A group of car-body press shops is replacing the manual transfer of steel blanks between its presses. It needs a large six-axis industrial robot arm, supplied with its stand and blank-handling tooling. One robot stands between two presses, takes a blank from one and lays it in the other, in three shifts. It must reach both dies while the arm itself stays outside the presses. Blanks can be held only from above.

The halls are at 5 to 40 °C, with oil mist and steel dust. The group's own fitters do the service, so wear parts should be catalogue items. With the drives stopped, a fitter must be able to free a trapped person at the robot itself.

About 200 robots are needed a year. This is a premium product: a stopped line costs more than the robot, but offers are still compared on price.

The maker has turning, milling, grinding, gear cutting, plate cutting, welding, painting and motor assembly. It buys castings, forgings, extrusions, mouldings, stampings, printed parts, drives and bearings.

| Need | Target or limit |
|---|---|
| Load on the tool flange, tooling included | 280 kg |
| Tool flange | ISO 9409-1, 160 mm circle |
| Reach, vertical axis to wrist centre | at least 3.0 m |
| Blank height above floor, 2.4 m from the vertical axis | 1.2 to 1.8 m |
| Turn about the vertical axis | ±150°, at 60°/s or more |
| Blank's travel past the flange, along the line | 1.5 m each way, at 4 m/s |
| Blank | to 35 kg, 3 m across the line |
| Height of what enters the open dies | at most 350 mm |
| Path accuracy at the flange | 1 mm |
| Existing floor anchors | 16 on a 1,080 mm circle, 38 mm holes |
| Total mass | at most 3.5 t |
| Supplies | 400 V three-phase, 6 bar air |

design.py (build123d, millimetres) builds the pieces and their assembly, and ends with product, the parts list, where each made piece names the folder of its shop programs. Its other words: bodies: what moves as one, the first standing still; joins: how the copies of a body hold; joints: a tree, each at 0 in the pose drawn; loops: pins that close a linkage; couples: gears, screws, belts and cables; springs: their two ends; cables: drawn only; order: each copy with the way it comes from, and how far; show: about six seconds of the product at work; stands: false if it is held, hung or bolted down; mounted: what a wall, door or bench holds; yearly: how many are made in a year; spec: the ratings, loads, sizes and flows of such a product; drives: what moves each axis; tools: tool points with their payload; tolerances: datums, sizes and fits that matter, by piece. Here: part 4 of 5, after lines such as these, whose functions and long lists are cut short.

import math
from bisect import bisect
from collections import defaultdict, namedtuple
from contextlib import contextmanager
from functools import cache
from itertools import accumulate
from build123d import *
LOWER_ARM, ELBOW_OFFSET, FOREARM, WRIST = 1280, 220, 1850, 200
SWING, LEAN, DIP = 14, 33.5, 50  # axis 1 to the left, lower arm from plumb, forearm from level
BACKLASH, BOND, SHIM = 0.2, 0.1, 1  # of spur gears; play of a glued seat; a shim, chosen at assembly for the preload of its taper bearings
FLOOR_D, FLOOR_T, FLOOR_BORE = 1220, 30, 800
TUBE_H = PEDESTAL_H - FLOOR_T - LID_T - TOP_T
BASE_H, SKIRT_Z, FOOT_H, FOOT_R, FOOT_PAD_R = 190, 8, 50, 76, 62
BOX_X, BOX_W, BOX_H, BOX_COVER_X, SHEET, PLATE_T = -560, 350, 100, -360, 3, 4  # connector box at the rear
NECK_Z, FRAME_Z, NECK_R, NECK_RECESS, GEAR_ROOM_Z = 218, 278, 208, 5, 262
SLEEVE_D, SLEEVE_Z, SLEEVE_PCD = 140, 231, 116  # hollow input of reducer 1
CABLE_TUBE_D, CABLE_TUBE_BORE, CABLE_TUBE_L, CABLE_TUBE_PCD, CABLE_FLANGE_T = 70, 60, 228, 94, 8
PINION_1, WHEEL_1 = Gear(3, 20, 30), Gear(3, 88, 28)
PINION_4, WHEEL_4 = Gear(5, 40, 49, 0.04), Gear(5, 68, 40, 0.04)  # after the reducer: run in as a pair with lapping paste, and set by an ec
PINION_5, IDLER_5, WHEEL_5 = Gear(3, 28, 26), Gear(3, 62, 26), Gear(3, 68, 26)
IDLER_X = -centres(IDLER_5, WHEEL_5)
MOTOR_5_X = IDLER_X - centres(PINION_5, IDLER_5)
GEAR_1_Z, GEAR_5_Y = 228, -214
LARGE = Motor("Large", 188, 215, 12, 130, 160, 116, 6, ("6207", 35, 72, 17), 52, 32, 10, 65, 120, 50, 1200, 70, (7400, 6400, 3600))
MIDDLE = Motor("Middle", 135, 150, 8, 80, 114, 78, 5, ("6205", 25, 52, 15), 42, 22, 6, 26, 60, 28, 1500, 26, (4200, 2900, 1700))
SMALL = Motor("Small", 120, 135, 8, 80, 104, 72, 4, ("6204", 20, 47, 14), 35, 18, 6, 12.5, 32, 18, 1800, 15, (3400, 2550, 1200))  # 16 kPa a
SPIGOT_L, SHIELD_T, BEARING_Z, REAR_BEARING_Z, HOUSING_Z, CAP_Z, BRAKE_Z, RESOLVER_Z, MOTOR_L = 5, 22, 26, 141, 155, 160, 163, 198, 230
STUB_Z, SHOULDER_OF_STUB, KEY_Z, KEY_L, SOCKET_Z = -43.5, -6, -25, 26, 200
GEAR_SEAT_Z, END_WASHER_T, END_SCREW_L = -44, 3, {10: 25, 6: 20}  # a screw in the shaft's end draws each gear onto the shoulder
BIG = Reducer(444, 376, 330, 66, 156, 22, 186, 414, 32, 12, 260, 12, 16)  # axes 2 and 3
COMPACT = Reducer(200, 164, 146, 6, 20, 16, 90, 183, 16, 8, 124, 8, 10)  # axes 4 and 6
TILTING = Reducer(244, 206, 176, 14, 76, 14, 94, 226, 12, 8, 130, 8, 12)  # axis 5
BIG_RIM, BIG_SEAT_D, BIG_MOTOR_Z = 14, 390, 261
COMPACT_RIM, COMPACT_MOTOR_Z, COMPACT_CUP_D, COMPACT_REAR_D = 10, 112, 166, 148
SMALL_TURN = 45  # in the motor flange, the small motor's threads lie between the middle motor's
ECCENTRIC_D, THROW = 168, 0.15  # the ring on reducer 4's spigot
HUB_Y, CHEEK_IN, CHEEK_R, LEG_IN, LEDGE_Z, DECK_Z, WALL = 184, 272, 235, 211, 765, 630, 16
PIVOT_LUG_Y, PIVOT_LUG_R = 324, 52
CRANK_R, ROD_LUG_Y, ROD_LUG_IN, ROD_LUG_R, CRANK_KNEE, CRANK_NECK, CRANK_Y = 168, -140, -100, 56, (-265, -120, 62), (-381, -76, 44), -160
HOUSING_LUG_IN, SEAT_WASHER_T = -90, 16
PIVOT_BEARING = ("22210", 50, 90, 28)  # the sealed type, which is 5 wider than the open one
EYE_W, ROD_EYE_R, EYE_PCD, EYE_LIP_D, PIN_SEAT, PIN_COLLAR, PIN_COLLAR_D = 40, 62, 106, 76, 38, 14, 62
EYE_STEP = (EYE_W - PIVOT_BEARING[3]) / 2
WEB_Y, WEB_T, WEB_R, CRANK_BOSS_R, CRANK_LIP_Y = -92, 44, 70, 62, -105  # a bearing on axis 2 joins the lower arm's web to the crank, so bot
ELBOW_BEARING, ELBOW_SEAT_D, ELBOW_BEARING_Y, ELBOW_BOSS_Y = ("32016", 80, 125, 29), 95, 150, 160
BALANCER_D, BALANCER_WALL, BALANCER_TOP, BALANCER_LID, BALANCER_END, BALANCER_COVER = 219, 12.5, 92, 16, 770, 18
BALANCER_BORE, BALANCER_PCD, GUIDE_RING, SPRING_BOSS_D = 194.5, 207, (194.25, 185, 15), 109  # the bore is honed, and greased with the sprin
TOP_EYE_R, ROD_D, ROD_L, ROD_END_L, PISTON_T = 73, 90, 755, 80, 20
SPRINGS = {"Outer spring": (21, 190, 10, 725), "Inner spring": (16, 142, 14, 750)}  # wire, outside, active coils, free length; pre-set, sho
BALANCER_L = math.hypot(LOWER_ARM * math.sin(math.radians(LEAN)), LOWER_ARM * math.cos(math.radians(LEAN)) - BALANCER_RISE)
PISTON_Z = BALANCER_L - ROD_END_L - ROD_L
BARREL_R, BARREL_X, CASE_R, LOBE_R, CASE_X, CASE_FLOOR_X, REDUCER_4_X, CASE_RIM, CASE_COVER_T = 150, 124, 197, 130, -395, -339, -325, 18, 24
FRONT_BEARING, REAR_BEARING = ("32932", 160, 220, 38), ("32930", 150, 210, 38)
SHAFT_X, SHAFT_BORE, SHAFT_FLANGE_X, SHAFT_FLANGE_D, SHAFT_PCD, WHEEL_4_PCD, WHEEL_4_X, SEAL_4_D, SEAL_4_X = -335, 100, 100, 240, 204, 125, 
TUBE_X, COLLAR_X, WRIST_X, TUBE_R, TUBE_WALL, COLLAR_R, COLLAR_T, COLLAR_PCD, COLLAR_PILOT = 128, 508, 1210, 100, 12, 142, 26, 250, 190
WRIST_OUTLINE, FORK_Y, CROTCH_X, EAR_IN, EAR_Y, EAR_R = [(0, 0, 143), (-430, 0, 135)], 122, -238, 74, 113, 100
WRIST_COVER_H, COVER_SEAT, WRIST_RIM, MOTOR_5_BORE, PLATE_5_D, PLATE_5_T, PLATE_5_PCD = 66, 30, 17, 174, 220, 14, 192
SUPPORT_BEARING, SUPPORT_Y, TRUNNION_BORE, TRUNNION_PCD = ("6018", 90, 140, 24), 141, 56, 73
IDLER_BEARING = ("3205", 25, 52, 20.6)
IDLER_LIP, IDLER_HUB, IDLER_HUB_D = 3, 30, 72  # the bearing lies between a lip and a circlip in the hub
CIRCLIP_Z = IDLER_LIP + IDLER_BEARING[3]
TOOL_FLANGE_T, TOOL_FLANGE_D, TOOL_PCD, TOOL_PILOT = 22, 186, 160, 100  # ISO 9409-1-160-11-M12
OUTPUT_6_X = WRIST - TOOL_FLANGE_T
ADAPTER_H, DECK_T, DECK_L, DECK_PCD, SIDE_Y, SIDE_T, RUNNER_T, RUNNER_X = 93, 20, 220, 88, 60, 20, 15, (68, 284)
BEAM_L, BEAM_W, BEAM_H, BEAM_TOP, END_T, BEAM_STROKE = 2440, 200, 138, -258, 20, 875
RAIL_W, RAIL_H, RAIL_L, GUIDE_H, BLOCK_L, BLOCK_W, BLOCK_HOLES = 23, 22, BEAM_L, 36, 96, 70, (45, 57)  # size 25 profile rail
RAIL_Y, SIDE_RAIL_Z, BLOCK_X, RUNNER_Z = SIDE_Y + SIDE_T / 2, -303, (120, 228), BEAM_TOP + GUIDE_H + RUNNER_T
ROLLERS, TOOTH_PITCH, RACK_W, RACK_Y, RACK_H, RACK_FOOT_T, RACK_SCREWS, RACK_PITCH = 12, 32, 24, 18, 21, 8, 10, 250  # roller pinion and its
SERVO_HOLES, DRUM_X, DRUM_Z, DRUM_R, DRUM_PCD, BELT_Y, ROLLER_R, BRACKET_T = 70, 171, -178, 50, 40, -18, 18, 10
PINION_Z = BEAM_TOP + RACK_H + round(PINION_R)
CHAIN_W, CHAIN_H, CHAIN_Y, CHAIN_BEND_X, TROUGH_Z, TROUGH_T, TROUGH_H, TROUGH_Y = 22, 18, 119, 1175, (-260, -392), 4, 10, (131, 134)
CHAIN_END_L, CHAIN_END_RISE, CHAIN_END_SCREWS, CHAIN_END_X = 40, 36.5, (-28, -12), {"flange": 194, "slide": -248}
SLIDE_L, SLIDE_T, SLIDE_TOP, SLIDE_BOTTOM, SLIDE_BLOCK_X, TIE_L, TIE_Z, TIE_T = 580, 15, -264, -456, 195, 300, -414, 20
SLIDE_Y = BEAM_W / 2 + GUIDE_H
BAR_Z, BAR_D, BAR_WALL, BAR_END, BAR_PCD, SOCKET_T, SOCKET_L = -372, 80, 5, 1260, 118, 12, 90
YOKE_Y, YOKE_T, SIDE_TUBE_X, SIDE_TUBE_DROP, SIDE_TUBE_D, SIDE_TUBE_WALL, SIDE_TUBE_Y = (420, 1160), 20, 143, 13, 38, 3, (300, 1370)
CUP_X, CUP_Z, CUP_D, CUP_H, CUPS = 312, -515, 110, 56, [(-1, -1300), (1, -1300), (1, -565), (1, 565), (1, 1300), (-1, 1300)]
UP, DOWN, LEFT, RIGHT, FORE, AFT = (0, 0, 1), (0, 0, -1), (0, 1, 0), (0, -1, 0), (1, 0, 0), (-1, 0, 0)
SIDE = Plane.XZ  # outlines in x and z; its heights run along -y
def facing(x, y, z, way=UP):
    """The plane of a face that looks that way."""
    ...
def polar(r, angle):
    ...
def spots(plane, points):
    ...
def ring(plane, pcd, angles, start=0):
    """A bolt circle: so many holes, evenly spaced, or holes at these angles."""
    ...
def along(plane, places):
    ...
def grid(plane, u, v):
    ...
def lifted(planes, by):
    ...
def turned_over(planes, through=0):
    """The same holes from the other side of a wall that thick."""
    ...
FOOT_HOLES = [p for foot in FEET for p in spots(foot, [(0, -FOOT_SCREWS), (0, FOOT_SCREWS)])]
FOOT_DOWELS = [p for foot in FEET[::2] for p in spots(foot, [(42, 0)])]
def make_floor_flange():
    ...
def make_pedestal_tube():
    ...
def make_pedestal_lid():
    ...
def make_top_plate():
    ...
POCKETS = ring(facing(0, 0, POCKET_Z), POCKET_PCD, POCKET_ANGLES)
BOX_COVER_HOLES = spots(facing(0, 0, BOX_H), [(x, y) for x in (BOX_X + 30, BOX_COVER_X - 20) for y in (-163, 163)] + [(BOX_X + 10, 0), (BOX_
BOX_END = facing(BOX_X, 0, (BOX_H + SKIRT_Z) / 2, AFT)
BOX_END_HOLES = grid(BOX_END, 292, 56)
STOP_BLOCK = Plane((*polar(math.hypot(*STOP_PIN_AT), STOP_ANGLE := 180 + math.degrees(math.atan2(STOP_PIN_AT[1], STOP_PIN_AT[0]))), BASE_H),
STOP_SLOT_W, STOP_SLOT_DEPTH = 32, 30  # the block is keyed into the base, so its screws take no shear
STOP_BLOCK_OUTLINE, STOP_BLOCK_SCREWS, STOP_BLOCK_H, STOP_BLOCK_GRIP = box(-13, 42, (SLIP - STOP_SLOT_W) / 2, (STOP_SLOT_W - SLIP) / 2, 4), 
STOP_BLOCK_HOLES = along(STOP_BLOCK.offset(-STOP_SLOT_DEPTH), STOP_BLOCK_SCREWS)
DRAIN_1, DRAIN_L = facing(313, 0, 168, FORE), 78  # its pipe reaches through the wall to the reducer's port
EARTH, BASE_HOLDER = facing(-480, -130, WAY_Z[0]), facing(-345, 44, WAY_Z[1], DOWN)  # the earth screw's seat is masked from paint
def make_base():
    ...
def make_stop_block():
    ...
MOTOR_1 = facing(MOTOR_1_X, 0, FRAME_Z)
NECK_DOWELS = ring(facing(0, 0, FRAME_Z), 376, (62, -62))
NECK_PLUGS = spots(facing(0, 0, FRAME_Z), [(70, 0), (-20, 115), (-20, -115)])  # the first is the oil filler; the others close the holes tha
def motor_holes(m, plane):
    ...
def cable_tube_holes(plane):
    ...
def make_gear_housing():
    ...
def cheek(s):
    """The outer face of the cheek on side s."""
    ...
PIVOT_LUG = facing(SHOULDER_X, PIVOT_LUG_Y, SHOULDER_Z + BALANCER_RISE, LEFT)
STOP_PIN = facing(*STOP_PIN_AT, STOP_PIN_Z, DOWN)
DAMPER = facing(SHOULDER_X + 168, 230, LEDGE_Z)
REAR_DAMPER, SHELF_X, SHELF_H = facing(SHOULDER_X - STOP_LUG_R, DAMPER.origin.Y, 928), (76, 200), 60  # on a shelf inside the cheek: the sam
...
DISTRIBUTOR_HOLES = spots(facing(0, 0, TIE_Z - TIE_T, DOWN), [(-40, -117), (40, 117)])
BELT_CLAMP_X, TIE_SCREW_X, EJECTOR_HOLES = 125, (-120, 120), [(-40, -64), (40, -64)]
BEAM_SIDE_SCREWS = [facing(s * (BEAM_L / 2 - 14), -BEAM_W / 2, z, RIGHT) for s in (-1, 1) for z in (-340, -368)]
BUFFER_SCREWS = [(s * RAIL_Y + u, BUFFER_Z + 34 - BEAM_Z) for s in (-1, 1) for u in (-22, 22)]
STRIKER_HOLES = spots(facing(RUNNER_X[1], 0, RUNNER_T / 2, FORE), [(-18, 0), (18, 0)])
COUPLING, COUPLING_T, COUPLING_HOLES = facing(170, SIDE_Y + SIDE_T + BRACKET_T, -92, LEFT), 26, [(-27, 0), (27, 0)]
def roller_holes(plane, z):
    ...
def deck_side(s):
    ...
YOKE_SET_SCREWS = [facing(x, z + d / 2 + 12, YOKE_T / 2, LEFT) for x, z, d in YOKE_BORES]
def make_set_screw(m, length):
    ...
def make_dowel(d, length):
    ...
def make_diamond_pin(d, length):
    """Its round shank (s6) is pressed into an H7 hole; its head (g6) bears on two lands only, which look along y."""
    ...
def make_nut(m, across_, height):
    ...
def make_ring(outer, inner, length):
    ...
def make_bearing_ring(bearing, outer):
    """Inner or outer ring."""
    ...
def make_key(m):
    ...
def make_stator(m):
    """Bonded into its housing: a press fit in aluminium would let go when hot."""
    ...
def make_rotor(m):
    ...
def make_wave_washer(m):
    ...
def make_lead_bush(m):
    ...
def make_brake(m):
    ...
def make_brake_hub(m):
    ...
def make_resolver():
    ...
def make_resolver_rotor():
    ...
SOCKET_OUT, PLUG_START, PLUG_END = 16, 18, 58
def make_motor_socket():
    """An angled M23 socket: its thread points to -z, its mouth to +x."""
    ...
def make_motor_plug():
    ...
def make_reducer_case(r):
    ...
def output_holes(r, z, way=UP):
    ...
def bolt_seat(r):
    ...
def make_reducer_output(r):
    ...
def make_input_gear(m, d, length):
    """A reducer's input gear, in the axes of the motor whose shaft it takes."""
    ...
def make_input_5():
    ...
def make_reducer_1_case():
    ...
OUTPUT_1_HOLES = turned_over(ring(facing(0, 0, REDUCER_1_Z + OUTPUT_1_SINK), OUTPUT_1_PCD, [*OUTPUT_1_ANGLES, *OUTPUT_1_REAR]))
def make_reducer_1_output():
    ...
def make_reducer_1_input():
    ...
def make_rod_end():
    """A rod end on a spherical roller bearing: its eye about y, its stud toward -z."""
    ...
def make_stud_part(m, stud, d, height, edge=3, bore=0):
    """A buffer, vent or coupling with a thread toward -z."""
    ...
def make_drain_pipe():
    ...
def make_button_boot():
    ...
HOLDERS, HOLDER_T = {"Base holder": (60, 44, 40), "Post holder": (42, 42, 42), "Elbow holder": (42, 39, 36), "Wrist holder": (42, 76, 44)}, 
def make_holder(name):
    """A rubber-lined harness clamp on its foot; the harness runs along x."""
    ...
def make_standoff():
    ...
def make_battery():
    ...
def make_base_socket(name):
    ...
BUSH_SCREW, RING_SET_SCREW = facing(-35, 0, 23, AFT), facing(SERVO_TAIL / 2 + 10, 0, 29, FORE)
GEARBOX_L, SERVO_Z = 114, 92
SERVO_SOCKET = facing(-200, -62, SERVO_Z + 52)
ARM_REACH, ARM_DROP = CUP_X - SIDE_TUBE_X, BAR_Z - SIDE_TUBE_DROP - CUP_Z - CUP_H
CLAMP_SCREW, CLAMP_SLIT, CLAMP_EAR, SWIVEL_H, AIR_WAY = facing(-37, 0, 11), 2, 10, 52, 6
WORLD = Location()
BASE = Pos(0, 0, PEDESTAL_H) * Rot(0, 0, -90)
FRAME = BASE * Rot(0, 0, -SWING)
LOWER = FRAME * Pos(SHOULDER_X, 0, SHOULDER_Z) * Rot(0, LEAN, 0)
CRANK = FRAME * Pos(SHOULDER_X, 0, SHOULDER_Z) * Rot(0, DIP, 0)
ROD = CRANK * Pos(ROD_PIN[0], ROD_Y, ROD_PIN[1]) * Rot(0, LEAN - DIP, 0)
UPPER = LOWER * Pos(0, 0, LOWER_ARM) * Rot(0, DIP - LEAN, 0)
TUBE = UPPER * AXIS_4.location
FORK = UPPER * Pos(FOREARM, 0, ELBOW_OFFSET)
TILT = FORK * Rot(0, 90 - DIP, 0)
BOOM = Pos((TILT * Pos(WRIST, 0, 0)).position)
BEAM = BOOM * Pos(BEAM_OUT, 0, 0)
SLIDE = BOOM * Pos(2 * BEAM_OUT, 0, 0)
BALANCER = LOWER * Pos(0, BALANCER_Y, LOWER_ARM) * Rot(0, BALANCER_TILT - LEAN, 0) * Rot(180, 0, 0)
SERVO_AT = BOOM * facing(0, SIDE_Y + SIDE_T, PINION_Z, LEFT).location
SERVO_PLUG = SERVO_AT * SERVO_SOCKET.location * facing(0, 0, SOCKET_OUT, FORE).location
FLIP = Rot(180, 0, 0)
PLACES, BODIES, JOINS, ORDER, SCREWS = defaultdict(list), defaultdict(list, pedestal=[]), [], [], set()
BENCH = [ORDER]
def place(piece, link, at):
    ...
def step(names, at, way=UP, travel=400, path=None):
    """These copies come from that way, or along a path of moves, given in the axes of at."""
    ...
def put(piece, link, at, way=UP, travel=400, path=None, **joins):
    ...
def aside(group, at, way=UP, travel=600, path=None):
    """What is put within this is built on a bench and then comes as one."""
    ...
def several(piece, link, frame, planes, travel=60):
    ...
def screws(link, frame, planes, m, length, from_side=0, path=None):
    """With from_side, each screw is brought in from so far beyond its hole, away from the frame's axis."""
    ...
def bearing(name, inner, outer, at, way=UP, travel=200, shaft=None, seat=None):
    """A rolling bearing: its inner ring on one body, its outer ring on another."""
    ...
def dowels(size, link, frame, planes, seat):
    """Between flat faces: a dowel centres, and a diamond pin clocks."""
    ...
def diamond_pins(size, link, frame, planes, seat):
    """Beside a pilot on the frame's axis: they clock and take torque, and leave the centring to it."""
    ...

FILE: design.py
def plug_in(m, at, swivel):
    """A motor's socket and the harness's plug on it."""
    socket = at * facing(m.side / 2, 0, SOCKET_Z, FORE).location * Rot(0, 0, swivel)
    return socket, socket * facing(0, 0, SOCKET_OUT, FORE).location


MOTORS, PINS = {}, {}


def motor(axis, m, link, at, swivel, spin=None):
    """Builds a motor on its flange face at; spin places its shaft, swivel turns its socket."""
    rotor_link, spin, kind = f"rotor {axis}", spin or at, m.name
    housing = put(f"{kind} motor housing", link, at)
    stator = put(f"{kind} stator", link, at, travel=150, glue=housing)
    shield = put(f"{kind} front shield", link, at, DOWN, 40)
    put(f"{kind} motor seal", link, at * Pos(0, 0, -SPIGOT_L), DOWN, 20, press=shield)
    with aside(f"shaft {axis}", at, travel=260):
        shaft = put(f"{kind} motor shaft", rotor_link, spin)
        rotor = put(f"{kind} rotor", rotor_link, spin, travel=200, press=shaft)
        bearing(m.bearing[0], rotor_link, link, at * Pos(0, 0, BEARING_Z - m.bearing[3]), DOWN, 90, shaft, shield)
        bearing(m.bearing[0], rotor_link, link, at * Pos(0, 0, REAR_BEARING_Z), UP, 90, shaft)
    put(f"{kind} wave washer", link, at * Pos(0, 0, REAR_BEARING_Z + m.bearing[3]), travel=90)
    rear_shield = put(f"{kind} rear shield", link, at, travel=90)
    put(f"{kind} lead bush", link, at * lead_hole(m).location * FLIP, DOWN, 30, press=rear_shield)
    brake = step([place(f"{kind} brake", link, at), place(f"{kind} brake hub", rotor_link, spin)], at, UP, 70)
    screws(link, at, brake_holes(m, RESOLVER_Z), 4, 45)
    resolver = step([place("Resolver", link, at), place("Resolver rotor", rotor_link, spin)], at, UP, 30)
    screws(link, at, resolver_holes(RESOLVER_Z + 3), 3, 10)
    JOINS.extend([[brake[1], shaft, "press"], [resolver[1], shaft, "press"]])
    sockets = plug_in(m, at, swivel)
    with aside(f"cap {axis}", at, travel=80):  # the leads' insert is clipped into the socket from inside, before the cap is closed
        put(f"{kind} motor cap", link, at)
        put("Motor socket", link, sockets[0], travel=60)
    screws(link, at, tie_holes(m, TIE_HEAD_Z), m.tie, 180)
    put(f"Key {m.key}", rotor_link, spin * key_floor(m).location, travel=90, press=shaft)
    MOTORS[axis] = dict(m=m, link=link, at=at, spin=spin, stator=stator, rotor=rotor, shaft=shaft, sockets=sockets)


def motor_gear(axis, piece, gear=None):
    """The gear is warmed and slid on, and the screw in the shaft's end holds it on the shoulder: no force passes through the bearings."""
    m, spin, link = MOTORS[axis]["m"], MOTORS[axis]["spin"], f"rotor {axis}"
    put(piece, link, spin * Pos(0, 0, pinion_face(gear) if gear else 0), DOWN, 60, press=MOTORS[axis]["shaft"])
    if gear:
        put(f"End washer {m.key}", link, spin * Pos(0, 0, GEAR_SEAT_Z - END_WASHER_T), DOWN, 30)
    SCREWS.add((m.key, length := END_SCREW_L[m.key]))
    put(f"Screw M{m.key}x{length}", link, spin * facing(0, 0, GEAR_SEAT_Z - END_WASHER_T * (1 if gear else 2), DOWN).location, travel=200)


def plug(axis, **move):
    put("Motor plug", MOTORS[axis]["link"], MOTORS[axis]["sockets"][1], **(move or {"travel": 15}))


def motor_screws(axis, link=None):
    m, at = MOTORS[axis]["m"], MOTORS[axis]["at"]
    screws(link or MOTORS[axis]["link"], at, motor_holes(m, facing(0, 0, SHIELD_T)), m.screw, 40 if m is LARGE else 35)


def pivot_pin(link, frame, lug, thick, casting, length):
    """A pin that is pressed into its lug, and drawn onto its collar from behind."""
    PINS[link] = put("Pivot pin", link, frame * lug.location, travel=120, press=casting)
    back = frame * turned_over([lug], thick)[0].location
    put("Seat washer", link, back, travel=30)
    screws(link, back, [facing(0, 0, SEAT_WASHER_T)], 16, length)


def holder(name, link, at, travel=120):
    put(name, link, at, travel=travel)
    screws(link, at, [facing(0, 0, HOLDER_T)], 8, 16)


def pivot_end(link, eye_link, face, cover=True):
    """The washer on a pivot's pin and the cover of its eye; face is the bearing's outer side."""
    put("Pin washer", link, face, travel=30)
    screws(link, face, [facing(0, 0, 5)], 12, 25)
    if cover:
        put("Eye cover", eye_link, face * Pos(0, 0, EYE_STEP), travel=40)
        screws(eye_link, face, eye_holes(facing(0, 0, EYE_STEP + 6)), 6, 16)


def build_pedestal():
    flange = put("Floor flange", "pedestal", WORLD)
    tube = put("Pedestal tube", "pedestal", Pos(0, 0, FLOOR_T), weld=flange)  # fillet welds, MAG
    lid = put("Pedestal lid", "pedestal", Pos(0, 0, FLOOR_T + TUBE_H), weld=tube)
    put("Top plate", "pedestal", BASE, weld=lid)


def build_axis_1():
    with aside("foot", BASE):
        base = put("Base", "pedestal", BASE)
        holder("Base holder", "pedestal", BASE * BASE_HOLDER.location)
        put("Washer M6", "pedestal", BASE * EARTH.location, travel=120)
        screws("pedestal", BASE, [EARTH.offset(1.6)], 6, 10)
        step([place("Reducer 1 case", "pedestal", BASE), place("Reducer 1 output", "frame", FRAME), place("Reducer 1 input", "wheel 1", FRAME)], BASE, DOWN, 260)
        screws("pedestal", BASE, POCKETS, 16, 45)
        put("Stop block", "pedestal", BASE * STOP_BLOCK.location)
        screws("pedestal", BASE, lifted(STOP_BLOCK_HOLES, STOP_SLOT_DEPTH + STOP_BLOCK_GRIP), 12, 55)
        put("Drain pipe", "pedestal", BASE * DRAIN_1.location, travel=120)
        gear = FRAME * Pos(0, 0, GEAR_1_Z)
        wheel_1 = put("Wheel 1", "wheel 1", gear)
        screws("wheel 1", gear, ring(facing(0, 0, WHEEL_1_WEB), SLEEVE_PCD, 8), 8, 30)
        put("Tube seal", "wheel 1", gear * Pos(0, 0, WHEEL_1_WEB - TUBE_SEAL[2]), press=wheel_1)
        housing = put("Gear housing", "frame", FRAME)
        several("Oil plug", "frame", FRAME, lifted(NECK_PLUGS, -8.4))
        dowels("12x28", "frame", FRAME, NECK_DOWELS, housing)
        with aside("frame", FRAME):
            frame = put("Frame", "frame", FRAME)
            put("Stop pin", "frame", FRAME * STOP_PIN.location, travel=90, press=frame)
            several("Damper", "frame", FRAME, [DAMPER, REAR_DAMPER, CRANK_DAMPER], 500)
            pivot_pin("frame", FRAME, PIVOT_LUG, PIVOT_LUG_Y - CHEEK_IN, frame, 50)
            for hole in GROMMETS:
                put("Grommet", "frame", FRAME * hole.offset(-24).location, travel=80, press=frame)
        screws("frame", FRAME, OUTPUT_1_HOLES[:-2], 16, 220)
        screws("frame", FRAME, OUTPUT_1_HOLES[-2:], 16, 160)
        dowels("16x40", "pedestal", BASE, turned_over(FOOT_DOWELS), base)
    screws("pedestal", BASE, lifted(FOOT_HOLES, FOOT_H), 24, 75, from_side=400)
    put("Cable tube", "frame", FRAME * Pos(0, 0, FRAME_Z), travel=1100)
    screws("frame", FRAME, cable_tube_holes(facing(0, 0, FRAME_Z + CABLE_FLANGE_T)), 6, 20)
    at = FRAME * MOTOR_1.location
    with aside("motor 1", at, travel=1100):
        motor(1, LARGE, "frame", at * Rot(0, 0, 90), 180, at * Rot(0, 0, 180 / PINION_1.teeth))
        motor_gear(1, "Pinion 1", PINION_1)
        plug(1)
    motor_screws(1)
    with aside("post", FRAME, travel=700):
        put("Cable post", "frame", FRAME * POST_AT.location)
        strap = FRAME * POST_AT.location * Plane((-POST_BACK, 0, POST_HOLDER_Z), x_dir=UP, z_dir=AFT).location
        holder("Post holder", "frame", strap)
        put("Nut M8", "frame", strap * Pos(0, 0, -POST_T) * FLIP, travel=20)
    screws("frame", FRAME, lifted(POST_HOLES, POST_T), 8, 16)


def build_connector_box():
    end = BASE * BOX_END.location
    with aside("connector plate", end, travel=100):
        put("Connector plate", "pedestal", end)
        for name, (y, *_) in SOCKETS.items():
            put(name, "pedestal", end * Pos(y, 0, PLATE_T), travel=50)
            screws("pedestal", end, socket_holes(name, PLATE_T + 4), 4, 8)
        put("Air inlet", "pedestal", end * Pos(AIR_INLET_Y, 0, PLATE_T), travel=30)
        put("Nut M12", "pedestal", end * Pos(AIR_INLET_Y, 0, -6), DOWN, 30)
    screws("pedestal", BASE, lifted(BOX_END_HOLES, PLATE_T), 6, 12)
    with aside("base cover", BASE, travel=120):
        cover = put("Base cover", "pedestal", BASE)
        for name, (x, y) in BOARD_AT.items():
            pins = step([place("Standoff", "pedestal", BASE * p.location) for p in turned_over(standoff_holes(name, BOX_H + SHEET))], BASE, UP, 40)
            JOINS.extend([pin, cover, "press"] for pin in pins)
            board = BASE * Pos(x, y, BOX_H - BOARD_DROP)  # the brake board faces its buttons' holes, the other faces down
            step([place(name, "pedestal", board * (Pos(0, 0, -BOARD_T) if name == "Brake board" else FLIP))], BASE, DOWN, 40)
            screws("pedestal", BASE, turned_over(standoff_holes(name, BOX_H - BOARD_DROP), BOARD_T), 3, 10)
        JOINS.extend([boot, cover, "press"] for boot in several("Button boot", "pedestal", BASE, spots(facing(*BOARD_AT["Brake board"], BOX_H), BUTTONS), 20))
        put("Button guard", "pedestal", BASE * GUARD_AT.location, travel=30)
        screws("pedestal", BASE, spots(GUARD_AT.offset(GUARD_T), GUARD_HOLES), 4, 16)
        put("Battery", "pedestal", BASE * BATTERY_AT.location, DOWN, 40)
        screws("pedestal", BASE, lifted(BATTERY_HOLES, SHEET), 4, 10)
    screws("pedestal", BASE, lifted(BOX_COVER_HOLES, SHEET), 6, 12)


def build_shoulder():
    for axis, s, link, frame in ((2, 1, "lower arm", LOWER), (3, -1, "crank", CRANK)):
        case = FRAME * cheek(s).offset(-BIG.flange_z).location
        output = frame * facing(0, s * HUB_Y, 0, (0, s, 0)).location
        at = case * Pos(0, 0, BIG_MOTOR_Z) * Rot(0, 0, 180)
        if axis == 3:
            side = CRANK * WEB.offset(PIN_COLLAR + PIVOT_BEARING[3]).location
            with aside("crank", CRANK, path=[(0, -36, 0), (-polar(700, DIP - 15)[0], 0, -polar(700, DIP - 15)[1])]):
                crank = put("Crank", link, CRANK)
                pivot_pin(link, CRANK, ROD_LUG, ROD_LUG_IN - ROD_LUG_Y, crank, 45)
                bearing(PIVOT_BEARING[0], "lower arm", link, side * Pos(0, 0, -PIVOT_BEARING[3]), shaft=PINS["lower arm"], seat=crank)
            pivot_end("lower arm", link, side, cover=False)
            diamond_pins("16x40", link, CRANK, output_dowels(BIG, CRANK_HUB), crank)
        step([place("Shoulder reducer case", "frame", case), place("Shoulder reducer output", link, output)], case, UP, 300)
        if axis == 2:
            with aside("lower arm", LOWER, path=[(0, -27, 0), (260, 0, 0), (0, 0, 700)]):
                arm = put("Lower arm", link, LOWER)
                pivot_pin(link, LOWER, WEB, WEB_T, arm, 45)
                for spot in ARM_DAMPERS:
                    put("Damper", link, LOWER * spot.location, travel=60)
                diamond_pins("16x40", link, LOWER, output_dowels(BIG, ARM_HUB), arm)
        screws(link, output, output_holes(BIG, bolt_seat(BIG)), BIG.out_screw, 190)
        put("Shoulder flange", "frame", case, travel=150)
        screws("frame", case, ring(facing(0, 0, BIG_BACK + BIG_RIM), BIG.pcd, BIG.screws), BIG.screw, 60)
        several("Oil plug", "frame", case, SHOULDER_PLUGS)
        with aside(f"motor {axis}", at, travel=260):
            motor(axis, LARGE, "frame", at, -90)
            motor_gear(axis, "Shoulder reducer input")
            plug(axis)
        motor_screws(axis)


def compact_motor(axis, m, link, case, turn, swivel):
    """The motor of axis 4 or 6 with its input gear, from the reducer's output face."""
    at = case * Pos(0, 0, COMPACT_MOTOR_Z) * Rot(0, 0, turn)
    with aside(f"motor {axis}", at, travel=500):
        motor(axis, m, link, at, swivel)
        motor_gear(axis, f"Reducer {axis} input")
    motor_screws(axis)
    plug(axis)


def build_upper_arm():
    with aside("upper arm", LOWER, (0.3, 0, 1), 600):
        housing = put("Arm housing", "upper arm", UPPER)
        several("Oil plug", "upper arm", UPPER, lifted(CASE_PLUGS, -17))
        put("Oil plug", "upper arm", UPPER * LEVEL_PLUG.location, travel=30)
        pivot_pin("upper arm", UPPER, ROD_LUG, HOUSING_LUG_IN - ROD_LUG_Y, housing, 50)
        holder("Elbow holder", "upper arm", UPPER * Plane((ELBOW_PLUGS[0][0], ELBOW_WEB_Y, ELBOW_PLUGS[0][1]), x_dir=AFT, z_dir=LEFT).location, 300)
        for s in (-1, 1):
            boss = UPPER * elbow_boss(s).location
            several("Oil plug", "upper arm", UPPER, [facing(x, s * ELBOW_WEB_Y, z, (0, s, 0)) for x, z in ELBOW_PLUGS[s > 0:]], 300)
            bearing(ELBOW_BEARING[0], "lower arm", "upper arm", boss * Pos(0, 0, ELBOW_BEARING_Y - ELBOW_BOSS_Y - ELBOW_BEARING[3]), travel=300, seat=housing)
            put("Elbow seal", "upper arm", boss * Pos(0, 0, ELBOW_BEARING_Y - ELBOW_BOSS_Y), travel=300, press=housing)
        case = UPPER * REDUCER_4_SEAT.offset(-COMPACT.flange_z).location
        output = case * Rot(0, 0, 180 / PINION_4.teeth)
        with aside("reducer 4", case):
            reducer_4 = step([place("Reducer 4 case", "upper arm", case), place("Reducer 4 output", "pinion 4", output)], case)
            put("Eccentric ring", "upper arm", case * Pos(0, THROW, COMPACT.case_z), DOWN, 40, press=reducer_4[0])
            diamond_pins("12x28", "pinion 4", output, output_dowels(COMPACT, facing(0, 0, 0, DOWN)), reducer_4[1])
        put("Wrist motor flange", "upper arm", case, travel=600)
        screws("upper arm", case, ring(facing(0, 0, COMPACT_BACK + COMPACT_RIM), COMPACT.pcd, COMPACT.screws), COMPACT.screw, 40)
        compact_motor(4, MIDDLE, "upper arm", case, -90, 180)
        pinion_4 = output * Pos(0, 0, 4) * FLIP
        put("Pinion 4", "pinion 4", pinion_4, travel=200)
        screws("pinion 4", pinion_4, ring(facing(0, 0, 20), COMPACT.out_pcd, COMPACT.out_screws, 22.5), COMPACT.out_screw, 30)
        front = bearing(FRONT_BEARING[0], "forearm", "upper arm", TUBE * Pos(0, 0, SHAFT_FLANGE_X - FRONT_BEARING[3]), seat=housing)
        put("Forearm seal", "upper arm", TUBE * Pos(0, 0, SEAL_4_X), press=housing)
        with aside("forearm", TUBE, travel=600):
            shaft = put("Hollow shaft", "forearm", TUBE)
            diamond_pins("12x28", "forearm", TUBE, [SHAFT_DOWEL], shaft)
            diamond_pins("12x28", "forearm", TUBE, WHEEL_4_DOWELS, shaft)
            diamond_pins("12x28", "forearm", TUBE, [COLLAR_DOWEL], put("Forearm tube", "forearm", TUBE))
            screws("forearm", TUBE, SHAFT_HOLES, 12, 30)
        JOINS.append([front[0], shaft, "press"])
        bearing(REAR_BEARING[0], "forearm", "upper arm", TUBE * Pos(0, 0, SHAFT_X + SHIM), DOWN, 300, shaft, housing)
        put("Forearm shim", "forearm", TUBE * Pos(0, 0, SHAFT_X), DOWN, 300)
        gear = TUBE * Pos(0, 0, WHEEL_4_X)
        wheel_4 = put("Wheel 4", "forearm", gear, DOWN, 260)
        screws("forearm", gear, ring(facing(0, 0, 20, DOWN), WHEEL_4_PCD, 10), 12, 55)
        put("Tube seal", "forearm", gear, DOWN, 200, press=wheel_4)
        cover = UPPER * CASE_FACE.location
        put("Gear cover", "upper arm", cover, travel=200)
        screws("upper arm", cover, spots(facing(0, 0, 10), CASE_SCREWS), 6, 20)
        put("Cable tube", "upper arm", cover * Pos(0, 0, CASE_COVER_T), travel=400)
        screws("upper arm", cover, cable_tube_holes(facing(0, 0, CASE_COVER_T + CABLE_FLANGE_T)), 6, 20)
    elbow = LOWER * facing(0, 0, LOWER_ARM, LEFT).location
    put("Elbow shaft", "lower arm", elbow, travel=700, press="Lower arm-1")
    put("Elbow shim", "lower arm", elbow * FLIP * Pos(0, 0, ELBOW_BEARING_Y), travel=150)
    put("Elbow sleeve", "lower arm", elbow * FLIP, travel=150)
    screws("lower arm", elbow * FLIP, [facing(0, 0, 220)], 16, 50)


def build_links():
    sides = [ROD * face.offset(-EYE_STEP).location for face in ROD_EYES]
    with aside("parallel rod", ROD, path=[(0, -34, 0), (-500, 0, 0)]):
        rod = put("Parallel rod", "rod", ROD)
        for side, link in zip(sides, ("crank", "upper arm")):
            bearing(PIVOT_BEARING[0], link, "rod", side * Pos(0, 0, -PIVOT_BEARING[3]), shaft=PINS[link], seat=rod)
    for side, link in zip(sides, ("crank", "upper arm")):
        pivot_end(link, "rod", side)
    top, low = BALANCER * TOP_EYE_FACE.offset(-EYE_STEP).location, BALANCER * facing(0, -PIVOT_BEARING[3] / 2, BALANCER_L, RIGHT).location
    piston = BALANCER * Pos(0, 0, PISTON_Z)
    with aside("balancer", BALANCER, RIGHT, 300):  # closed under a press, and held at this length by a jack until it is on its pins
        tube = put("Balancer tube", "balancer", BALANCER)
        put("Balancer lid", "balancer", BALANCER, DOWN, 50, weld=tube)  # MAG, all round
        top_eye = put("Top eye", "balancer", BALANCER, DOWN, 50)
        screws("balancer", BALANCER, lifted(TOP_EYE_HOLES, BALANCER_LID), 12, 35)
        bearing(PIVOT_BEARING[0], "lower arm", "balancer", top * Pos(0, 0, -PIVOT_BEARING[3]), shaft="Elbow shaft-1", seat=top_eye)
        put("Oil plug", "balancer", BALANCER * GREASE_HOLE.offset(-1).location, travel=30)
        put("Breather", "balancer", BALANCER * BREATHER.location, travel=30)
        with aside("piston", BALANCER, travel=700):
            put("Piston rod", "piston", piston)
            disc = put("Piston", "piston", piston, DOWN, 60)
            put("Guide ring", "piston", piston * Pos(0, 0, -PISTON_T), DOWN, 30, press=disc)
            screws("piston", piston, [facing(0, 0, 4, DOWN)], 24, 55)
        for name in SPRINGS:
            put(name, "balancer", piston, travel=850)
        cover = put("Balancer cover", "balancer", BALANCER, travel=300)
        screws("balancer", BALANCER, lifted(BALANCER_SCREWS, BALANCER_COVER), 6, 30)
        put("Rod bush", "balancer", BALANCER * Pos(0, 0, BALANCER_END - 22), travel=300, press=cover)
        end = step([place("Rod end", "piston", BALANCER * Pos(0, 0, BALANCER_L)), place("Rod end ring", "frame", low * Pos(0, 0, -PIVOT_BEARING[3]))], BALANCER, UP, 60)
        JOINS.append([end[1], PINS["frame"], "press"])
    pivot_end("lower arm", "balancer", top)
    pivot_end("frame", "piston", low, cover=False)

def build_wrist():
    diamond_pins("12x28", "forearm", TUBE, [NECK_DOWEL], put("Extension", "forearm", TUBE, travel=100))
    screws("forearm", TUBE, ring(facing(0, 0, COLLAR_X - COLLAR_T, DOWN), COLLAR_PCD, 12, 15), 12, 40, from_side=150)
    with aside("wrist", TUBE, travel=100):
        fork_ = put("Wrist fork", "forearm", FORK)
        (x, z), _, rear = WRIST_PLUGS
        for s, places in ((-1, (z, -z)), (1, (-z,))):
            several("Oil plug", "forearm", FORK, [facing(x, s * (FORK_Y + 2), height, (0, -s, 0)) for height in places])
        put("Oil plug", "forearm", FORK * wrist_side(-1, rear[0]).offset(-10).location, travel=80)
        holder("Wrist holder", "forearm", FORK * facing(x, FORK_Y + 18, z, LEFT).location)
        with aside("tilt", TILT, travel=400, way=(math.sin(math.radians(DIP)), 0, math.cos(math.radians(DIP)))):
            tilt = put("Tilt housing", "tilt", TILT)
            case, output = TILT * facing(OUTPUT_6_X, 0, 0, AFT).location, BOOM * Pos(0, 0, TOOL_FLANGE_T)
            put("Wrist motor flange", "tilt", case * Rot(0, 0, -SMALL_TURN), DOWN, 150)
            reducer_6 = step([place("Reducer 6 case", "tilt", case), place("Reducer 6 output", "flange", output)], case, DOWN, 150)
            screws("tilt", case, ring(facing(0, 0, COMPACT.flange_z, DOWN), COMPACT.pcd, COMPACT.screws), COMPACT.screw, 40)
            compact_motor(6, SMALL, "tilt", case, 0, 0)
            diamond_pins("12x28", "flange", output, output_dowels(COMPACT, facing(0, 0, 0, DOWN)), reducer_6[1])
            put("Tool flange", "flange", BOOM * FLIP, travel=50)
            screws("flange", BOOM * FLIP, ring(facing(0, 0, -11), COMPACT.out_pcd, COMPACT.out_screws, 22.5), COMPACT.out_screw, 25)
        diamond_pins("12x28", "tilt", TILT, output_dowels(TILTING, ear(-1)), tilt)
        case, output = FORK * ear(-1).location, TILT * ear(-1).location
        step([place("Reducer 5 case", "forearm", case), place("Reducer 5 output", "tilt", output), place("Reducer 5 input", "wheel 5", case)], case, UP, 150)
        screws("forearm", case, ring(facing(0, 0, TILTING.flange_z + TILTING.flange_t), TILTING.pcd, TILTING.screws, 15), TILTING.screw, 30)
        screws("tilt", output, output_holes(TILTING, bolt_seat(TILTING)), TILTING.out_screw, 100)
        support = TILT * facing(0, 0, 0, LEFT).location
        rings = bearing(SUPPORT_BEARING[0], "tilt", "forearm", support * Pos(0, 0, SUPPORT_Y), travel=80, seat=fork_)
        put("Trunnion", "tilt", support, travel=100, press=rings[0])
        screws("tilt", support, ring(facing(0, 0, TRUNNION_END + 8), TRUNNION_PCD, 6), 8, 80)
        plate = FORK * wrist_side(-1, MOTOR_5_X).location
        at = plate * FLIP
        with aside("drive 5", plate, travel=280):
            with aside("motor 5", at, travel=100):
                motor(5, MIDDLE, "forearm", at * Rot(0, 0, 180), -90, at)
            put("Motor plate", "forearm", plate, travel=80)
            motor_screws(5)
            motor_gear(5, "Pinion 5", PINION_5)
        screws("forearm", plate, ring(facing(0, 0, PLATE_5_T), PLATE_5_PCD, 6, 30), 6, 25)
        plug(5, path=[(0, 0, 12), (0, 400, 0)])
        gear = FORK * facing(0, GEAR_5_Y, 0, RIGHT).location
        put("Wheel 5", "wheel 5", gear, travel=50)
        screws("wheel 5", gear, ring(facing(0, 0, 13), 34, 6), 6, 20)
        pin = put("Idler pin", "forearm", FORK * wrist_side(-1, IDLER_X).location, travel=100, press=fork_)
        idler = gear * Pos(IDLER_X, 0, 0) * Rot(0, 0, 180 / IDLER_5.teeth)
        with aside("idler", idler, travel=50):
            idler_5 = put("Idler", "idler", idler)
            bearing(IDLER_BEARING[0], "forearm", "idler", idler * Pos(0, 0, IDLER_LIP), shaft=pin, seat=idler_5)
            put("Circlip", "idler", idler * Pos(0, 0, CIRCLIP_Z), travel=20, snap=idler_5)
        put("Idler washer", "forearm", idler * Pos(0, 0, CIRCLIP_Z), travel=20)
        screws("forearm", idler, [facing(0, 0, 4.5 + IDLER_BEARING[3])], 5, 12)
        for s, name in ((-1, "Gear side cover"), (1, "Cable side cover")):
            cover = FORK * wrist_side(s).location
            put(name, "forearm", cover, travel=80)
            screws("forearm", cover, spots(facing(0, 0, COVER_SEAT), COVER_SCREWS[s]), 6, 40)
        put("Wrist hood", "forearm", FORK * HOOD.location, travel=200)
        several("Washer M6", "forearm", FORK, spots(HOOD.offset(8), HOOD_HOLES), 30)
        screws("forearm", FORK, spots(HOOD.offset(9.6), HOOD_HOLES), 6, 20)
    screws("forearm", TUBE, ring(facing(0, 0, WRIST_X - COLLAR_T, DOWN), COLLAR_PCD, 12, 15), 12, 50, from_side=150)


def flat(frame, y):
    """Places a plate that is drawn flat: its back at y, its face toward the viewer."""
    return frame * SIDE.offset(-y).location


CHAIN_ENDS = {link: frame * Pos(CHAIN_END_X[link], CHAIN_Y, floor + CHAIN_H / 2) for link, frame, floor in zip(("flange", "slide"), (BOOM, SLIDE), TROUGH_Z)}


def chain_end(link, side):
    """Screwed from that side: to a runner's edge, or to the slide's inner face."""
    put("Chain end", link, CHAIN_ENDS[link], travel=60)
    screws(link, CHAIN_ENDS[link], along(facing(0, SLIDE_Y - CHAIN_Y if side > 0 else -CHAIN_W / 2, CHAIN_END_RISE, (0, side, 0)), CHAIN_END_SCREWS), 6, 40)


def build_boom():
    face = BOOM * FLIP
    diamond_pins("12x28", "flange", face, TOOL_DOWEL, "Tool flange-1")
    adapter = put("Boom adapter", "flange", BOOM, DOWN, 50)
    screws("flange", BOOM, turned_over(TOOL_HOLES[::2], 28), 12, 40)
    dowels("12x28", "flange", BOOM, DECK_DOWELS, adapter)
    deck = put("Carriage deck", "flange", BOOM, DOWN, 50)
    screws("flange", BOOM, lifted(DECK_HOLES, 9), 10, 30)
    sides = {-1: flat(BOOM, -SIDE_Y), 1: flat(BOOM * Rot(0, 0, 180), -SIDE_Y)}
    with aside("boom", BOOM, DOWN, 200):
        put("Beam", "beam", BEAM)
        for k, rail in enumerate(RAILS):
            link, frame, xs = ("flange", BOOM, [s * x for s in (-1, 1) for x in BLOCK_X]) if k < 2 else ("slide", SLIDE, (-SLIDE_BLOCK_X, SLIDE_BLOCK_X))
            _, *blocks = step([place("Guide rail", "beam", BEAM * rail.location), *(place("Guide block", link, frame * p.location) for p in along(rail, xs))], BEAM * rail.location, UP, 60)
            seats, off = along(rail.offset(14), RAIL_SCREW_X), (frame.position - BEAM.position).X
            covered = [p for p in seats if any(abs(p.origin.X - off - x) < BLOCK_L / 2 + 6 for x in xs)]
            screws("beam", BEAM, [p for p in seats if p not in covered], 6, 25)
            screws("beam", BEAM, covered, 6, 25)
            BENCH[-1][-1]["aside"] = {name: [round(-2 * off), 0, 0] for name in blocks}  # the blocks are slid off these holes
        screws("beam", BEAM, BEAM_SIDE_SCREWS, 6, 10)
        pinion_at = BOOM * facing(0, RACK_Y, PINION_Z, LEFT).location
        _, pinion_ = step([place("Rack", "beam", BEAM * RACK.location), place("Boom pinion", "boom pinion", pinion_at)], BEAM, UP, 60)
        bush = put("Pinion bush", "boom pinion", pinion_at, travel=50, press=pinion_)
        screws("beam", BEAM, along(RACK.offset(RACK_FOOT_T), RACK_SCREW_X), 6, 16)
        for s in (-1, 1):
            end = BEAM * facing(s * BEAM_L / 2, 0, BEAM_Z, (s, 0, 0)).location
            put("End plate", "beam", BEAM * facing(s * (BEAM_L + END_T) / 2 - END_T / 2, 0, BEAM_Z, FORE).location, (0, 0, s), 30)
            screws("beam", end, spots(facing(0, 0, END_T), BEAM_PORTS), 10, 50)
            for y in (-RAIL_Y, RAIL_Y):
                put("Rail buffer", "beam", BEAM * Rot(0, 0, 90 + 90 * s) * facing(-BEAM_L / 2, y, BEAM_Z, FORE).location, LEFT, 60)
            screws("beam", end, spots(facing(0, 0, END_T), [(y, s * v) for y, v in BUFFER_SCREWS]), 6, 30)
            for z in ROLLER_Z:
                put("Belt roller", "beam", end * Pos(BELT_Y, z, END_T) * Rot(0, 0, 180 * (z < 0)), travel=30)
                screws("beam", end, roller_holes(facing(0, 0, END_T + 5), z), 6, 16)
        for s, side in sides.items():
            runners = [BOOM * Pos(0, s * RAIL_Y, RUNNER_Z - RUNNER_T) * Rot(0, 0, turn) for turn in (0, 180)]
            with aside(f"side {s + 2}", BOOM, travel=200):
                put("Carriage side", "flange", side)
                for runner in runners:
                    put("Runner", "flange", runner, DOWN, 50)
                    screws("flange", runner, along(facing(0, 0, 9, DOWN), RUNNER_SCREW_X), 8, 16)
                    put("Striker", "flange", runner * facing(RUNNER_X[1], 0, RUNNER_T - RUNNER_Z, FORE).location, travel=30)
                    screws("flange", runner, lifted(STRIKER_HOLES, 3.5), 6, 16)
                if s > 0:
                    bracket = flat(BOOM, SIDE_Y + SIDE_T + BRACKET_T)
                    put("Hose bracket", "flange", bracket, DOWN, 30)
                    screws("flange", bracket, ring(facing(DRUM_X, DRUM_Z, BRACKET_T + SIDE_T), DRUM_PCD, (60, 120)), 6, 30)
                    put("Tool coupling", "flange", BOOM * COUPLING.location, travel=30)
                    screws("flange", BOOM, spots(COUPLING.offset(COUPLING_T), COUPLING_HOLES), 6, 35)
            for runner in runners:
                screws("flange", runner, [p for x in BLOCK_X for p in grid(facing(x, 0, RUNNER_T), *BLOCK_HOLES)], 8, 25, path=[(0, 0, 40), (400, 0, 0)])
        for s in (-1, 1):
            drum = BOOM * facing(s * DRUM_X, -SIDE_Y, DRUM_Z, LEFT).location
            put("Belt drum", "flange", drum, path=[(0, 0, 28), (0, -200, 0)])
            screws("flange", sides[-1], ring(facing(s * DRUM_X, DRUM_Z, SIDE_T), DRUM_PCD, 6), 6, 30)
            put("Belt cleat", "flange", drum, RIGHT, 60)
            screws("flange", drum, [CLEAT.offset(CLEAT_T)], 8, 20)
        for s in (-1, 1):
            side = flat(SLIDE * Rot(0, 0, 90 + 90 * s), -SLIDE_Y)
            if s < 0:
                put("Slide side", "slide", side, travel=50)
            else:
                with aside("rear slide side", side, path=[(0, 13, 0), (0, 0, 60)]):
                    put("Slide side", "slide", side)
                    chain_end("slide", -1)
            screws("slide", side, [p for x in (-SLIDE_BLOCK_X, SLIDE_BLOCK_X) for p in grid(facing(x, SIDE_RAIL_Z, SLIDE_T), *BLOCK_HOLES)], 8, 25)
        chain_end("flange", 1)
        with aside("tie", SLIDE, DOWN, 100):
            put("Slide tie", "slide", SLIDE)
            put("Distributor", "slide", SLIDE, DOWN, 40)
            screws("slide", SLIDE, lifted(DISTRIBUTOR_HOLES, 20), 6, 35)
            for s in (-1, 1):
                put("Belt clamp", "slide", SLIDE * Pos(s * BELT_CLAMP_X, BELT_Y, TIE_Z), travel=30)
                screws("slide", SLIDE, spots(facing(s * BELT_CLAMP_X, BELT_Y, TIE_Z - TIE_T, DOWN), [(0, -22), (0, 22)]), 6, 30)
        for s in (-1, 1):
            screws("slide", SLIDE, along(facing(0, s * (SLIDE_Y + SLIDE_T), TIE_Z - TIE_T / 2, (0, s, 0)), TIE_SCREW_X), 10, 35)
    for s in (-1, 1):
        first, second = along(deck_side(s).offset(SIDE_T), DECK_DOWEL_X)
        put("Dowel 12x40", "flange", BOOM * first.offset(-40).location, travel=60, press=deck)
        put("Diamond pin 12x40", "flange", BOOM * second.location * FLIP, DOWN, 60, press=f"Carriage side-{1 + (s > 0)}")  # head first, into the deck
        for x in DECK_SIDE_X:
            extra = BRACKET_T * (s > 0 and x > 0)
            screws("flange", BOOM, along(deck_side(s).offset(SIDE_T + extra), [x]), 10, 40 + extra)
    _, shaft = step([place("Boom servo", "flange", SERVO_AT), place("Boom servo shaft", "boom pinion", SERVO_AT)], SERVO_AT, UP, 220)
    JOINS.append([bush, shaft, "press"])
    put("Motor socket", "flange", SERVO_AT * SERVO_SOCKET.location, travel=30)
    put("Motor plug", "flange", SERVO_PLUG, travel=15)
    screws("flange", SERVO_AT, grid(facing(0, 0, GEARBOX_L), SERVO_HOLES, SERVO_HOLES), 8, 130)
    hub = sides[-1] * Pos(0, PINION_Z, SIDE_T)
    step([place("Flange bearing", "flange", hub), place("Flange bearing ring", "boom pinion", hub)], hub, UP, 50)
    screws("flange", hub, grid(facing(0, 0, 10), SERVO_HOLES, SERVO_HOLES), 8, 25)
    put("Set screw M8", "boom pinion", pinion_at * BUSH_SCREW.location, travel=30)
    put("Set screw M6", "boom pinion", hub * RING_SET_SCREW.location, travel=20)


def build_tooling():
    for s in (-1, 1):
        bar = flat(SLIDE * Pos(0, 0, BAR_Z) * Rot(0, 0, 90 + 90 * s), 0)  # z runs out along the crossbar
        root = bar * Pos(0, 0, SLIDE_Y + SLIDE_T)
        socket = put("Bar socket", "slide", root, travel=30)
        screws("slide", root, ring(facing(0, 0, SOCKET_T), BAR_PCD, 8, 22.5), 8, 25)
        crossbar = put("Crossbar", "slide", root * Pos(0, 0, SOCKET_T), travel=100, glue=socket)
        tubes = {side: bar * Pos(-s * side * SIDE_TUBE_X, -SIDE_TUBE_DROP, SIDE_TUBE_Y[0]) for side in (-1, 1)}
        arms = [(side, y, SLIDE * Pos(side * SIDE_TUBE_X, y, BAR_Z - SIDE_TUBE_DROP) * Rot(0, 0, 90 - 90 * side)) for side, y in CUPS if y * s > 0]
        put("Yoke", "slide", bar * Pos(0, 0, YOKE_Y[0]), travel=1000)
        names = {side: put("Side tube", "slide", at, travel=300) for side, at in tubes.items()}
        for outer in (False, True):
            if outer:
                put("Yoke", "slide", bar * Pos(0, 0, YOKE_Y[1]), travel=300)
            for side, y, at in arms:
                if (abs(y) > YOKE_Y[1]) == outer:
                    put("Swivel arm", "slide", at, (0, s * side, 0), 900, clamp=names[side])
                    screws("slide", at, [CLAMP_SCREW], 6, 20)
                    put("Suction cup", "slide", at * Pos(ARM_REACH, 0, -ARM_DROP - CUP_H), DOWN, 30)
        for y in YOKE_Y:
            several("Set screw M8", "slide", bar * Pos(0, 0, y), lifted(YOKE_SET_SCREWS, 4), 30)
        put("Crossbar plug", "slide", bar * Pos(0, 0, BAR_END), travel=30, press=crossbar)
        for side, at in tubes.items():
            for mouth in (at * FLIP, at * Pos(0, 0, SIDE_TUBE_Y[1] - SIDE_TUBE_Y[0])):
                put("Side tube plug", "slide", mouth, travel=20, press=names[side])
        end = bar * Pos(0, 0, YOKE_Y[1])
        put("Vacuum ejector", "slide", end * Pos(0, 0, YOKE_T), (0, -1, 0), 100)
        screws("slide", end, turned_over(spots(Plane.XY, EJECTOR_HOLES)), 6, 30)


for stage in (build_pedestal, build_axis_1, build_connector_box, build_shoulder, build_upper_arm, build_links, build_wrist, build_boom, build_tooling):
    stage()


def copies(piece, shape):
    return [at * shape for at in PLACES[piece]]


if __name__ == "__main__":
    assembly = Compound(children=[
        *copies("Floor flange", make_floor_flange()),  # Floor flange
        *copies("Pedestal tube", make_pedestal_tube()),  # Pedestal tube
        *copies("Pedestal lid", make_pedestal_lid()),  # Pedestal lid
        *copies("Top plate", make_top_plate()),  # Top plate
        *copies("Base", make_base()),  # Base
        *copies("Base holder", make_holder("Base holder")),  # Base holder
        *copies("Washer M6", make_ring(12, 6.4, 1.6)),  # Washer M6
        *copies("Reducer 1 case", make_reducer_1_case()),  # Reducer 1 case
        *copies("Reducer 1 output", make_reducer_1_output()),  # Reducer 1 output
        *copies("Reducer 1 input", make_reducer_1_input()),  # Reducer 1 input
        *copies("Stop block", make_stop_block()),  # Stop block
        *copies("Drain pipe", make_drain_pipe()),  # Drain pipe
        *copies("Wheel 1", make_wheel_1()),  # Wheel 1
        *copies("Tube seal", make_ring(TUBE_SEAL[1], TUBE_SEAL[0], TUBE_SEAL[2])),  # Tube seal
        *copies("Gear housing", make_gear_housing()),  # Gear housing
        *copies("Oil plug", make_set_screw(8, 10)),  # Oil plug
        *copies("Dowel 12x28", make_dowel(12, 28)),  # Dowel 12x28
        *copies("Frame", make_frame()),  # Frame
        *copies("Stop pin", make_stop_pin()),  # Stop pin
        *copies("Damper", make_stud_part(10, 14, 36, 20, 5)),  # Damper
        *copies("Pivot pin", make_pivot_pin()),  # Pivot pin
        *copies("Seat washer", make_seat_washer()),  # Seat washer
        *copies("Grommet", make_ring(*GROMMET)),  # Grommet
        *copies("Dowel 16x40", make_dowel(16, 40)),  # Dowel 16x40
        *copies("Diamond pin 12x28", make_diamond_pin(12, 28)),  # Diamond pin 12x28
        *copies("Diamond pin 16x40", make_diamond_pin(16, 40)),  # Diamond pin 16x40
        *copies("Cable tube", make_cable_tube()),  # Cable tube
        *copies("Large motor housing", make_motor_housing(LARGE)),  # Large motor housing
        *copies("Large stator", make_stator(LARGE)),  # Large stator
        *copies("Large front shield", make_front_shield(LARGE)),  # Large front shield
        *copies("Large motor seal", make_ring(LARGE.seal, LARGE.bearing[1], 7)),  # Large motor seal
        *copies("Large motor shaft", make_motor_shaft(LARGE)),  # Large motor shaft
        *copies("Large rotor", make_rotor(LARGE)),  # Large rotor
        *copies("Bearing 6207 inner", make_bearing_ring(LARGE.bearing, outer=False)),  # Bearing 6207 inner
        *copies("Bearing 6207 outer", make_bearing_ring(LARGE.bearing, outer=True)),  # Bearing 6207 outer
        *copies("Large rear shield", make_rear_shield(LARGE)),  # Large rear shield
        *copies("Large lead bush", make_lead_bush(LARGE)),  # Large lead bush
        *copies("Large wave washer", make_wave_washer(LARGE)),  # Large wave washer
        *copies("Large brake", make_brake(LARGE)),  # Large brake
        *copies("Large brake hub", make_brake_hub(LARGE)),  # Large brake hub
        *copies("Resolver", make_resolver()),  # Resolver
        *copies("Resolver rotor", make_resolver_rotor()),  # Resolver rotor
        *copies("Large motor cap", make_motor_cap(LARGE)),  # Large motor cap
        *copies("Key 10", make_key(LARGE)),  # Key 10
        *copies("Pinion 1", make_pinion_1()),  # Pinion 1
        *copies("End washer 10", make_ring(LARGE.stub + 8, 10.5, END_WASHER_T)),  # End washer 10
        *copies("Motor socket", make_motor_socket()),  # Motor socket
        *copies("Motor plug", make_motor_plug()),  # Motor plug
        *copies("Cable post", make_cable_post()),  # Cable post
        *copies("Post holder", make_holder("Post holder")),  # Post holder
        *copies("Nut M8", make_nut(8, 13, 6.8)),  # Nut M8
        *copies("Connector plate", make_connector_plate()),  # Connector plate
        *copies("Power socket", make_base_socket("Power socket")),  # Power socket
        *copies("Signal socket", make_base_socket("Signal socket")),  # Signal socket
        *copies("Air inlet", make_stud_part(12, 12, 20, 24, 2, bore=6)),  # Air inlet
        *copies("Nut M12", make_nut(12, 18, 6)),  # Nut M12
        *copies("Base cover", make_base_cover()),  # Base cover
        *copies("Standoff", make_standoff()),  # Standoff
        *copies("Brake board", make_board()),  # Brake board
        *copies("Measuring board", make_board()),  # Measuring board
        *copies("Button boot", make_button_boot()),  # Button boot
        *copies("Button guard", make_button_guard()),  # Button guard
        *copies("Battery", make_battery()),  # Battery
        *copies("Shoulder reducer case", make_reducer_case(BIG)),  # Shoulder reducer case
        *copies("Shoulder reducer output", make_reducer_output(BIG)),  # Shoulder reducer output
        *copies("Shoulder reducer input", make_input_gear(LARGE, 50, 200)),  # Shoulder reducer input
        *copies("Lower arm", make_lower_arm()),  # Lower arm
        *copies("Shoulder flange", make_shoulder_flange()),  # Shoulder flange
        *copies("Crank", make_crank()),  # Crank
        *copies("Arm housing", make_arm_housing()),  # Arm housing
        *copies("Elbow holder", make_holder("Elbow holder")),  # Elbow holder
        *copies("Bearing 32016 inner", make_bearing_ring(ELBOW_BEARING, outer=False)),  # Bearing 32016 inner
        *copies("Bearing 32016 outer", make_bearing_ring(ELBOW_BEARING, outer=True)),  # Bearing 32016 outer
        *copies("Elbow seal", make_ring(ELBOW_BEARING[2], ELBOW_SEAT_D, 10)),  # Elbow seal
        *copies("Reducer 4 case", make_reducer_case(COMPACT)),  # Reducer 4 case
        *copies("Reducer 4 output", make_reducer_output(COMPACT)),  # Reducer 4 output
        *copies("Eccentric ring", make_eccentric_ring()),  # Eccentric ring
        *copies("Reducer 4 input", make_input_gear(MIDDLE, 38, 80)),  # Reducer 4 input
        *copies("Wrist motor flange", make_wrist_motor_flange()),  # Wrist motor flange
        *copies("Middle motor housing", make_motor_housing(MIDDLE)),  # Middle motor housing
        *copies("Middle stator", make_stator(MIDDLE)),  # Middle stator
        *copies("Middle front shield", make_front_shield(MIDDLE)),  # Middle front shield
        *copies("Middle motor seal", make_ring(MIDDLE.seal, MIDDLE.bearing[1], 7)),  # Middle motor seal
        *copies("Middle motor shaft", make_motor_shaft(MIDDLE)),  # Middle motor shaft
        *copies("Middle rotor", make_rotor(MIDDLE)),  # Middle rotor
        *copies("Bearing 6205 inner", make_bearing_ring(MIDDLE.bearing, outer=False)),  # Bearing 6205 inner
        *copies("Bearing 6205 outer", make_bearing_ring(MIDDLE.bearing, outer=True)),  # Bearing 6205 outer
        *copies("Middle rear shield", make_rear_shield(MIDDLE)),  # Middle rear shield
        *copies("Middle lead bush", make_lead_bush(MIDDLE)),  # Middle lead bush
        *copies("Middle wave washer", make_wave_washer(MIDDLE)),  # Middle wave washer
        *copies("Middle brake", make_brake(MIDDLE)),  # Middle brake
        *copies("Middle brake hub", make_brake_hub(MIDDLE)),  # Middle brake hub
        *copies("Middle motor cap", make_motor_cap(MIDDLE)),  # Middle motor cap
        *copies("Key 6", make_key(MIDDLE)),  # Key 6
        *copies("Pinion 4", make_pinion_4()),  # Pinion 4
        *copies("Bearing 32932 inner", make_bearing_ring(FRONT_BEARING, outer=False)),  # Bearing 32932 inner
        *copies("Bearing 32932 outer", make_bearing_ring(FRONT_BEARING, outer=True)),  # Bearing 32932 outer
        *copies("Forearm seal", make_ring(SEAL_4_D, SHAFT_FLANGE_D, BARREL_X - SEAL_4_X)),  # Forearm seal
        *copies("Hollow shaft", make_hollow_shaft()),  # Hollow shaft
        *copies("Forearm tube", make_forearm_tube()),  # Forearm tube
        *copies("Bearing 32930 inner", make_bearing_ring(REAR_BEARING, outer=False)),  # Bearing 32930 inner
        *copies("Bearing 32930 outer", make_bearing_ring(REAR_BEARING, outer=True)),  # Bearing 32930 outer
        *copies("Forearm shim", make_ring(WHEEL_4_HUB_D, REAR_BEARING[1] + 0.2, SHIM)),  # Forearm shim
        *copies("Wheel 4", make_wheel_4()),  # Wheel 4
        *copies("Gear cover", make_gear_cover()),  # Gear cover
        *copies("Elbow shaft", make_elbow_shaft()),  # Elbow shaft
        *copies("Elbow shim", make_ring(ELBOW_SEAT_D - 1, ELBOW_BEARING[1] + 0.1, SHIM)),  # Elbow shim
        *copies("Elbow sleeve", make_elbow_sleeve()),  # Elbow sleeve
        *copies("Parallel rod", make_parallel_rod()),  # Parallel rod
        *copies("Bearing 22210 inner", make_bearing_ring(PIVOT_BEARING, outer=False)),  # Bearing 22210 inner
        *copies("Bearing 22210 outer", make_bearing_ring(PIVOT_BEARING, outer=True)),  # Bearing 22210 outer
        *copies("Pin washer", make_pin_washer()),  # Pin washer
        *copies("Eye cover", make_eye_cover()),  # Eye cover
        *copies("Balancer tube", make_balancer_tube()),  # Balancer tube
        *copies("Balancer lid", make_balancer_lid()),  # Balancer lid
        *copies("Top eye", make_top_eye()),  # Top eye
        *copies("Breather", make_stud_part(12, 10, 62, 34, 4)),  # Breather
        *copies("Piston rod", make_piston_rod()),  # Piston rod
        *copies("Piston", make_piston()),  # Piston
        *copies("Guide ring", make_ring(*GUIDE_RING)),  # Guide ring
        *copies("Outer spring", make_spring("Outer spring")),  # Outer spring
        *copies("Inner spring", make_spring("Inner spring")),  # Inner spring
        *copies("Balancer cover", make_balancer_cover()),  # Balancer cover
        *copies("Rod bush", make_ring(ROD_BUSH[1], ROD_BUSH[0], ROD_BUSH[2])),  # Rod bush
        *copies("Rod end", make_rod_end()),  # Rod end
        *copies("Rod end ring", make_ring(64.1, PIVOT_BEARING[1], PIVOT_BEARING[3])),  # Rod end ring
        *copies("Extension", make_extension()),  # Extension
        *copies("Wrist fork", make_wrist_fork()),  # Wrist fork
        *copies("Wrist holder", make_holder("Wrist holder")),  # Wrist holder
        *copies("Tilt housing", make_tilt_housing()),  # Tilt housing
        *copies("Reducer 6 case", make_reducer_case(COMPACT)),  # Reducer 6 case
        *copies("Reducer 6 output", make_reducer_output(COMPACT)),  # Reducer 6 output
        *copies("Reducer 6 input", make_input_gear(SMALL, 38, 80)),  # Reducer 6 input
        *copies("Small motor housing", make_motor_housing(SMALL)),  # Small motor housing
        *copies("Small stator", make_stator(SMALL)),  # Small stator
        *copies("Small front shield", make_front_shield(SMALL)),  # Small front shield
        *copies("Small motor seal", make_ring(SMALL.seal, SMALL.bearing[1], 7)),  # Small motor seal
        *copies("Small motor shaft", make_motor_shaft(SMALL)),  # Small motor shaft
        *copies("Small rotor", make_rotor(SMALL)),  # Small rotor
        *copies("Bearing 6204 inner", make_bearing_ring(SMALL.bearing, outer=False)),  # Bearing 6204 inner
        *copies("Bearing 6204 outer", make_bearing_ring(SMALL.bearing, outer=True)),  # Bearing 6204 outer
        *copies("Small rear shield", make_rear_shield(SMALL)),  # Small rear shield
        *copies("Small lead bush", make_lead_bush(SMALL)),  # Small lead bush
        *copies("Small wave washer", make_wave_washer(SMALL)),  # Small wave washer
        *copies("Small brake", make_brake(SMALL)),  # Small brake
        *copies("Small brake hub", make_brake_hub(SMALL)),  # Small brake hub
        *copies("Small motor cap", make_motor_cap(SMALL)),  # Small motor cap
        *copies("Tool flange", make_tool_flange()),  # Tool flange
        *copies("Reducer 5 case", make_reducer_case(TILTING)),  # Reducer 5 case
        *copies("Reducer 5 output", make_reducer_output(TILTING)),  # Reducer 5 output
        *copies("Reducer 5 input", make_input_5()),  # Reducer 5 input
        *copies("Bearing 6018 inner", make_bearing_ring(SUPPORT_BEARING, outer=False)),  # Bearing 6018 inner
        *copies("Bearing 6018 outer", make_bearing_ring(SUPPORT_BEARING, outer=True)),  # Bearing 6018 outer
        *copies("Trunnion", make_trunnion()),  # Trunnion
        *copies("Motor plate", make_motor_plate()),  # Motor plate
        *copies("Pinion 5", make_pinion_5()),  # Pinion 5
        *copies("End washer 6", make_ring(MIDDLE.stub + 8, 6.4, END_WASHER_T)),  # End washer 6
        *copies("Wheel 5", make_wheel_5()),  # Wheel 5
        *copies("Idler pin", make_idler_pin()),  # Idler pin
        *copies("Idler", make_idler()),  # Idler
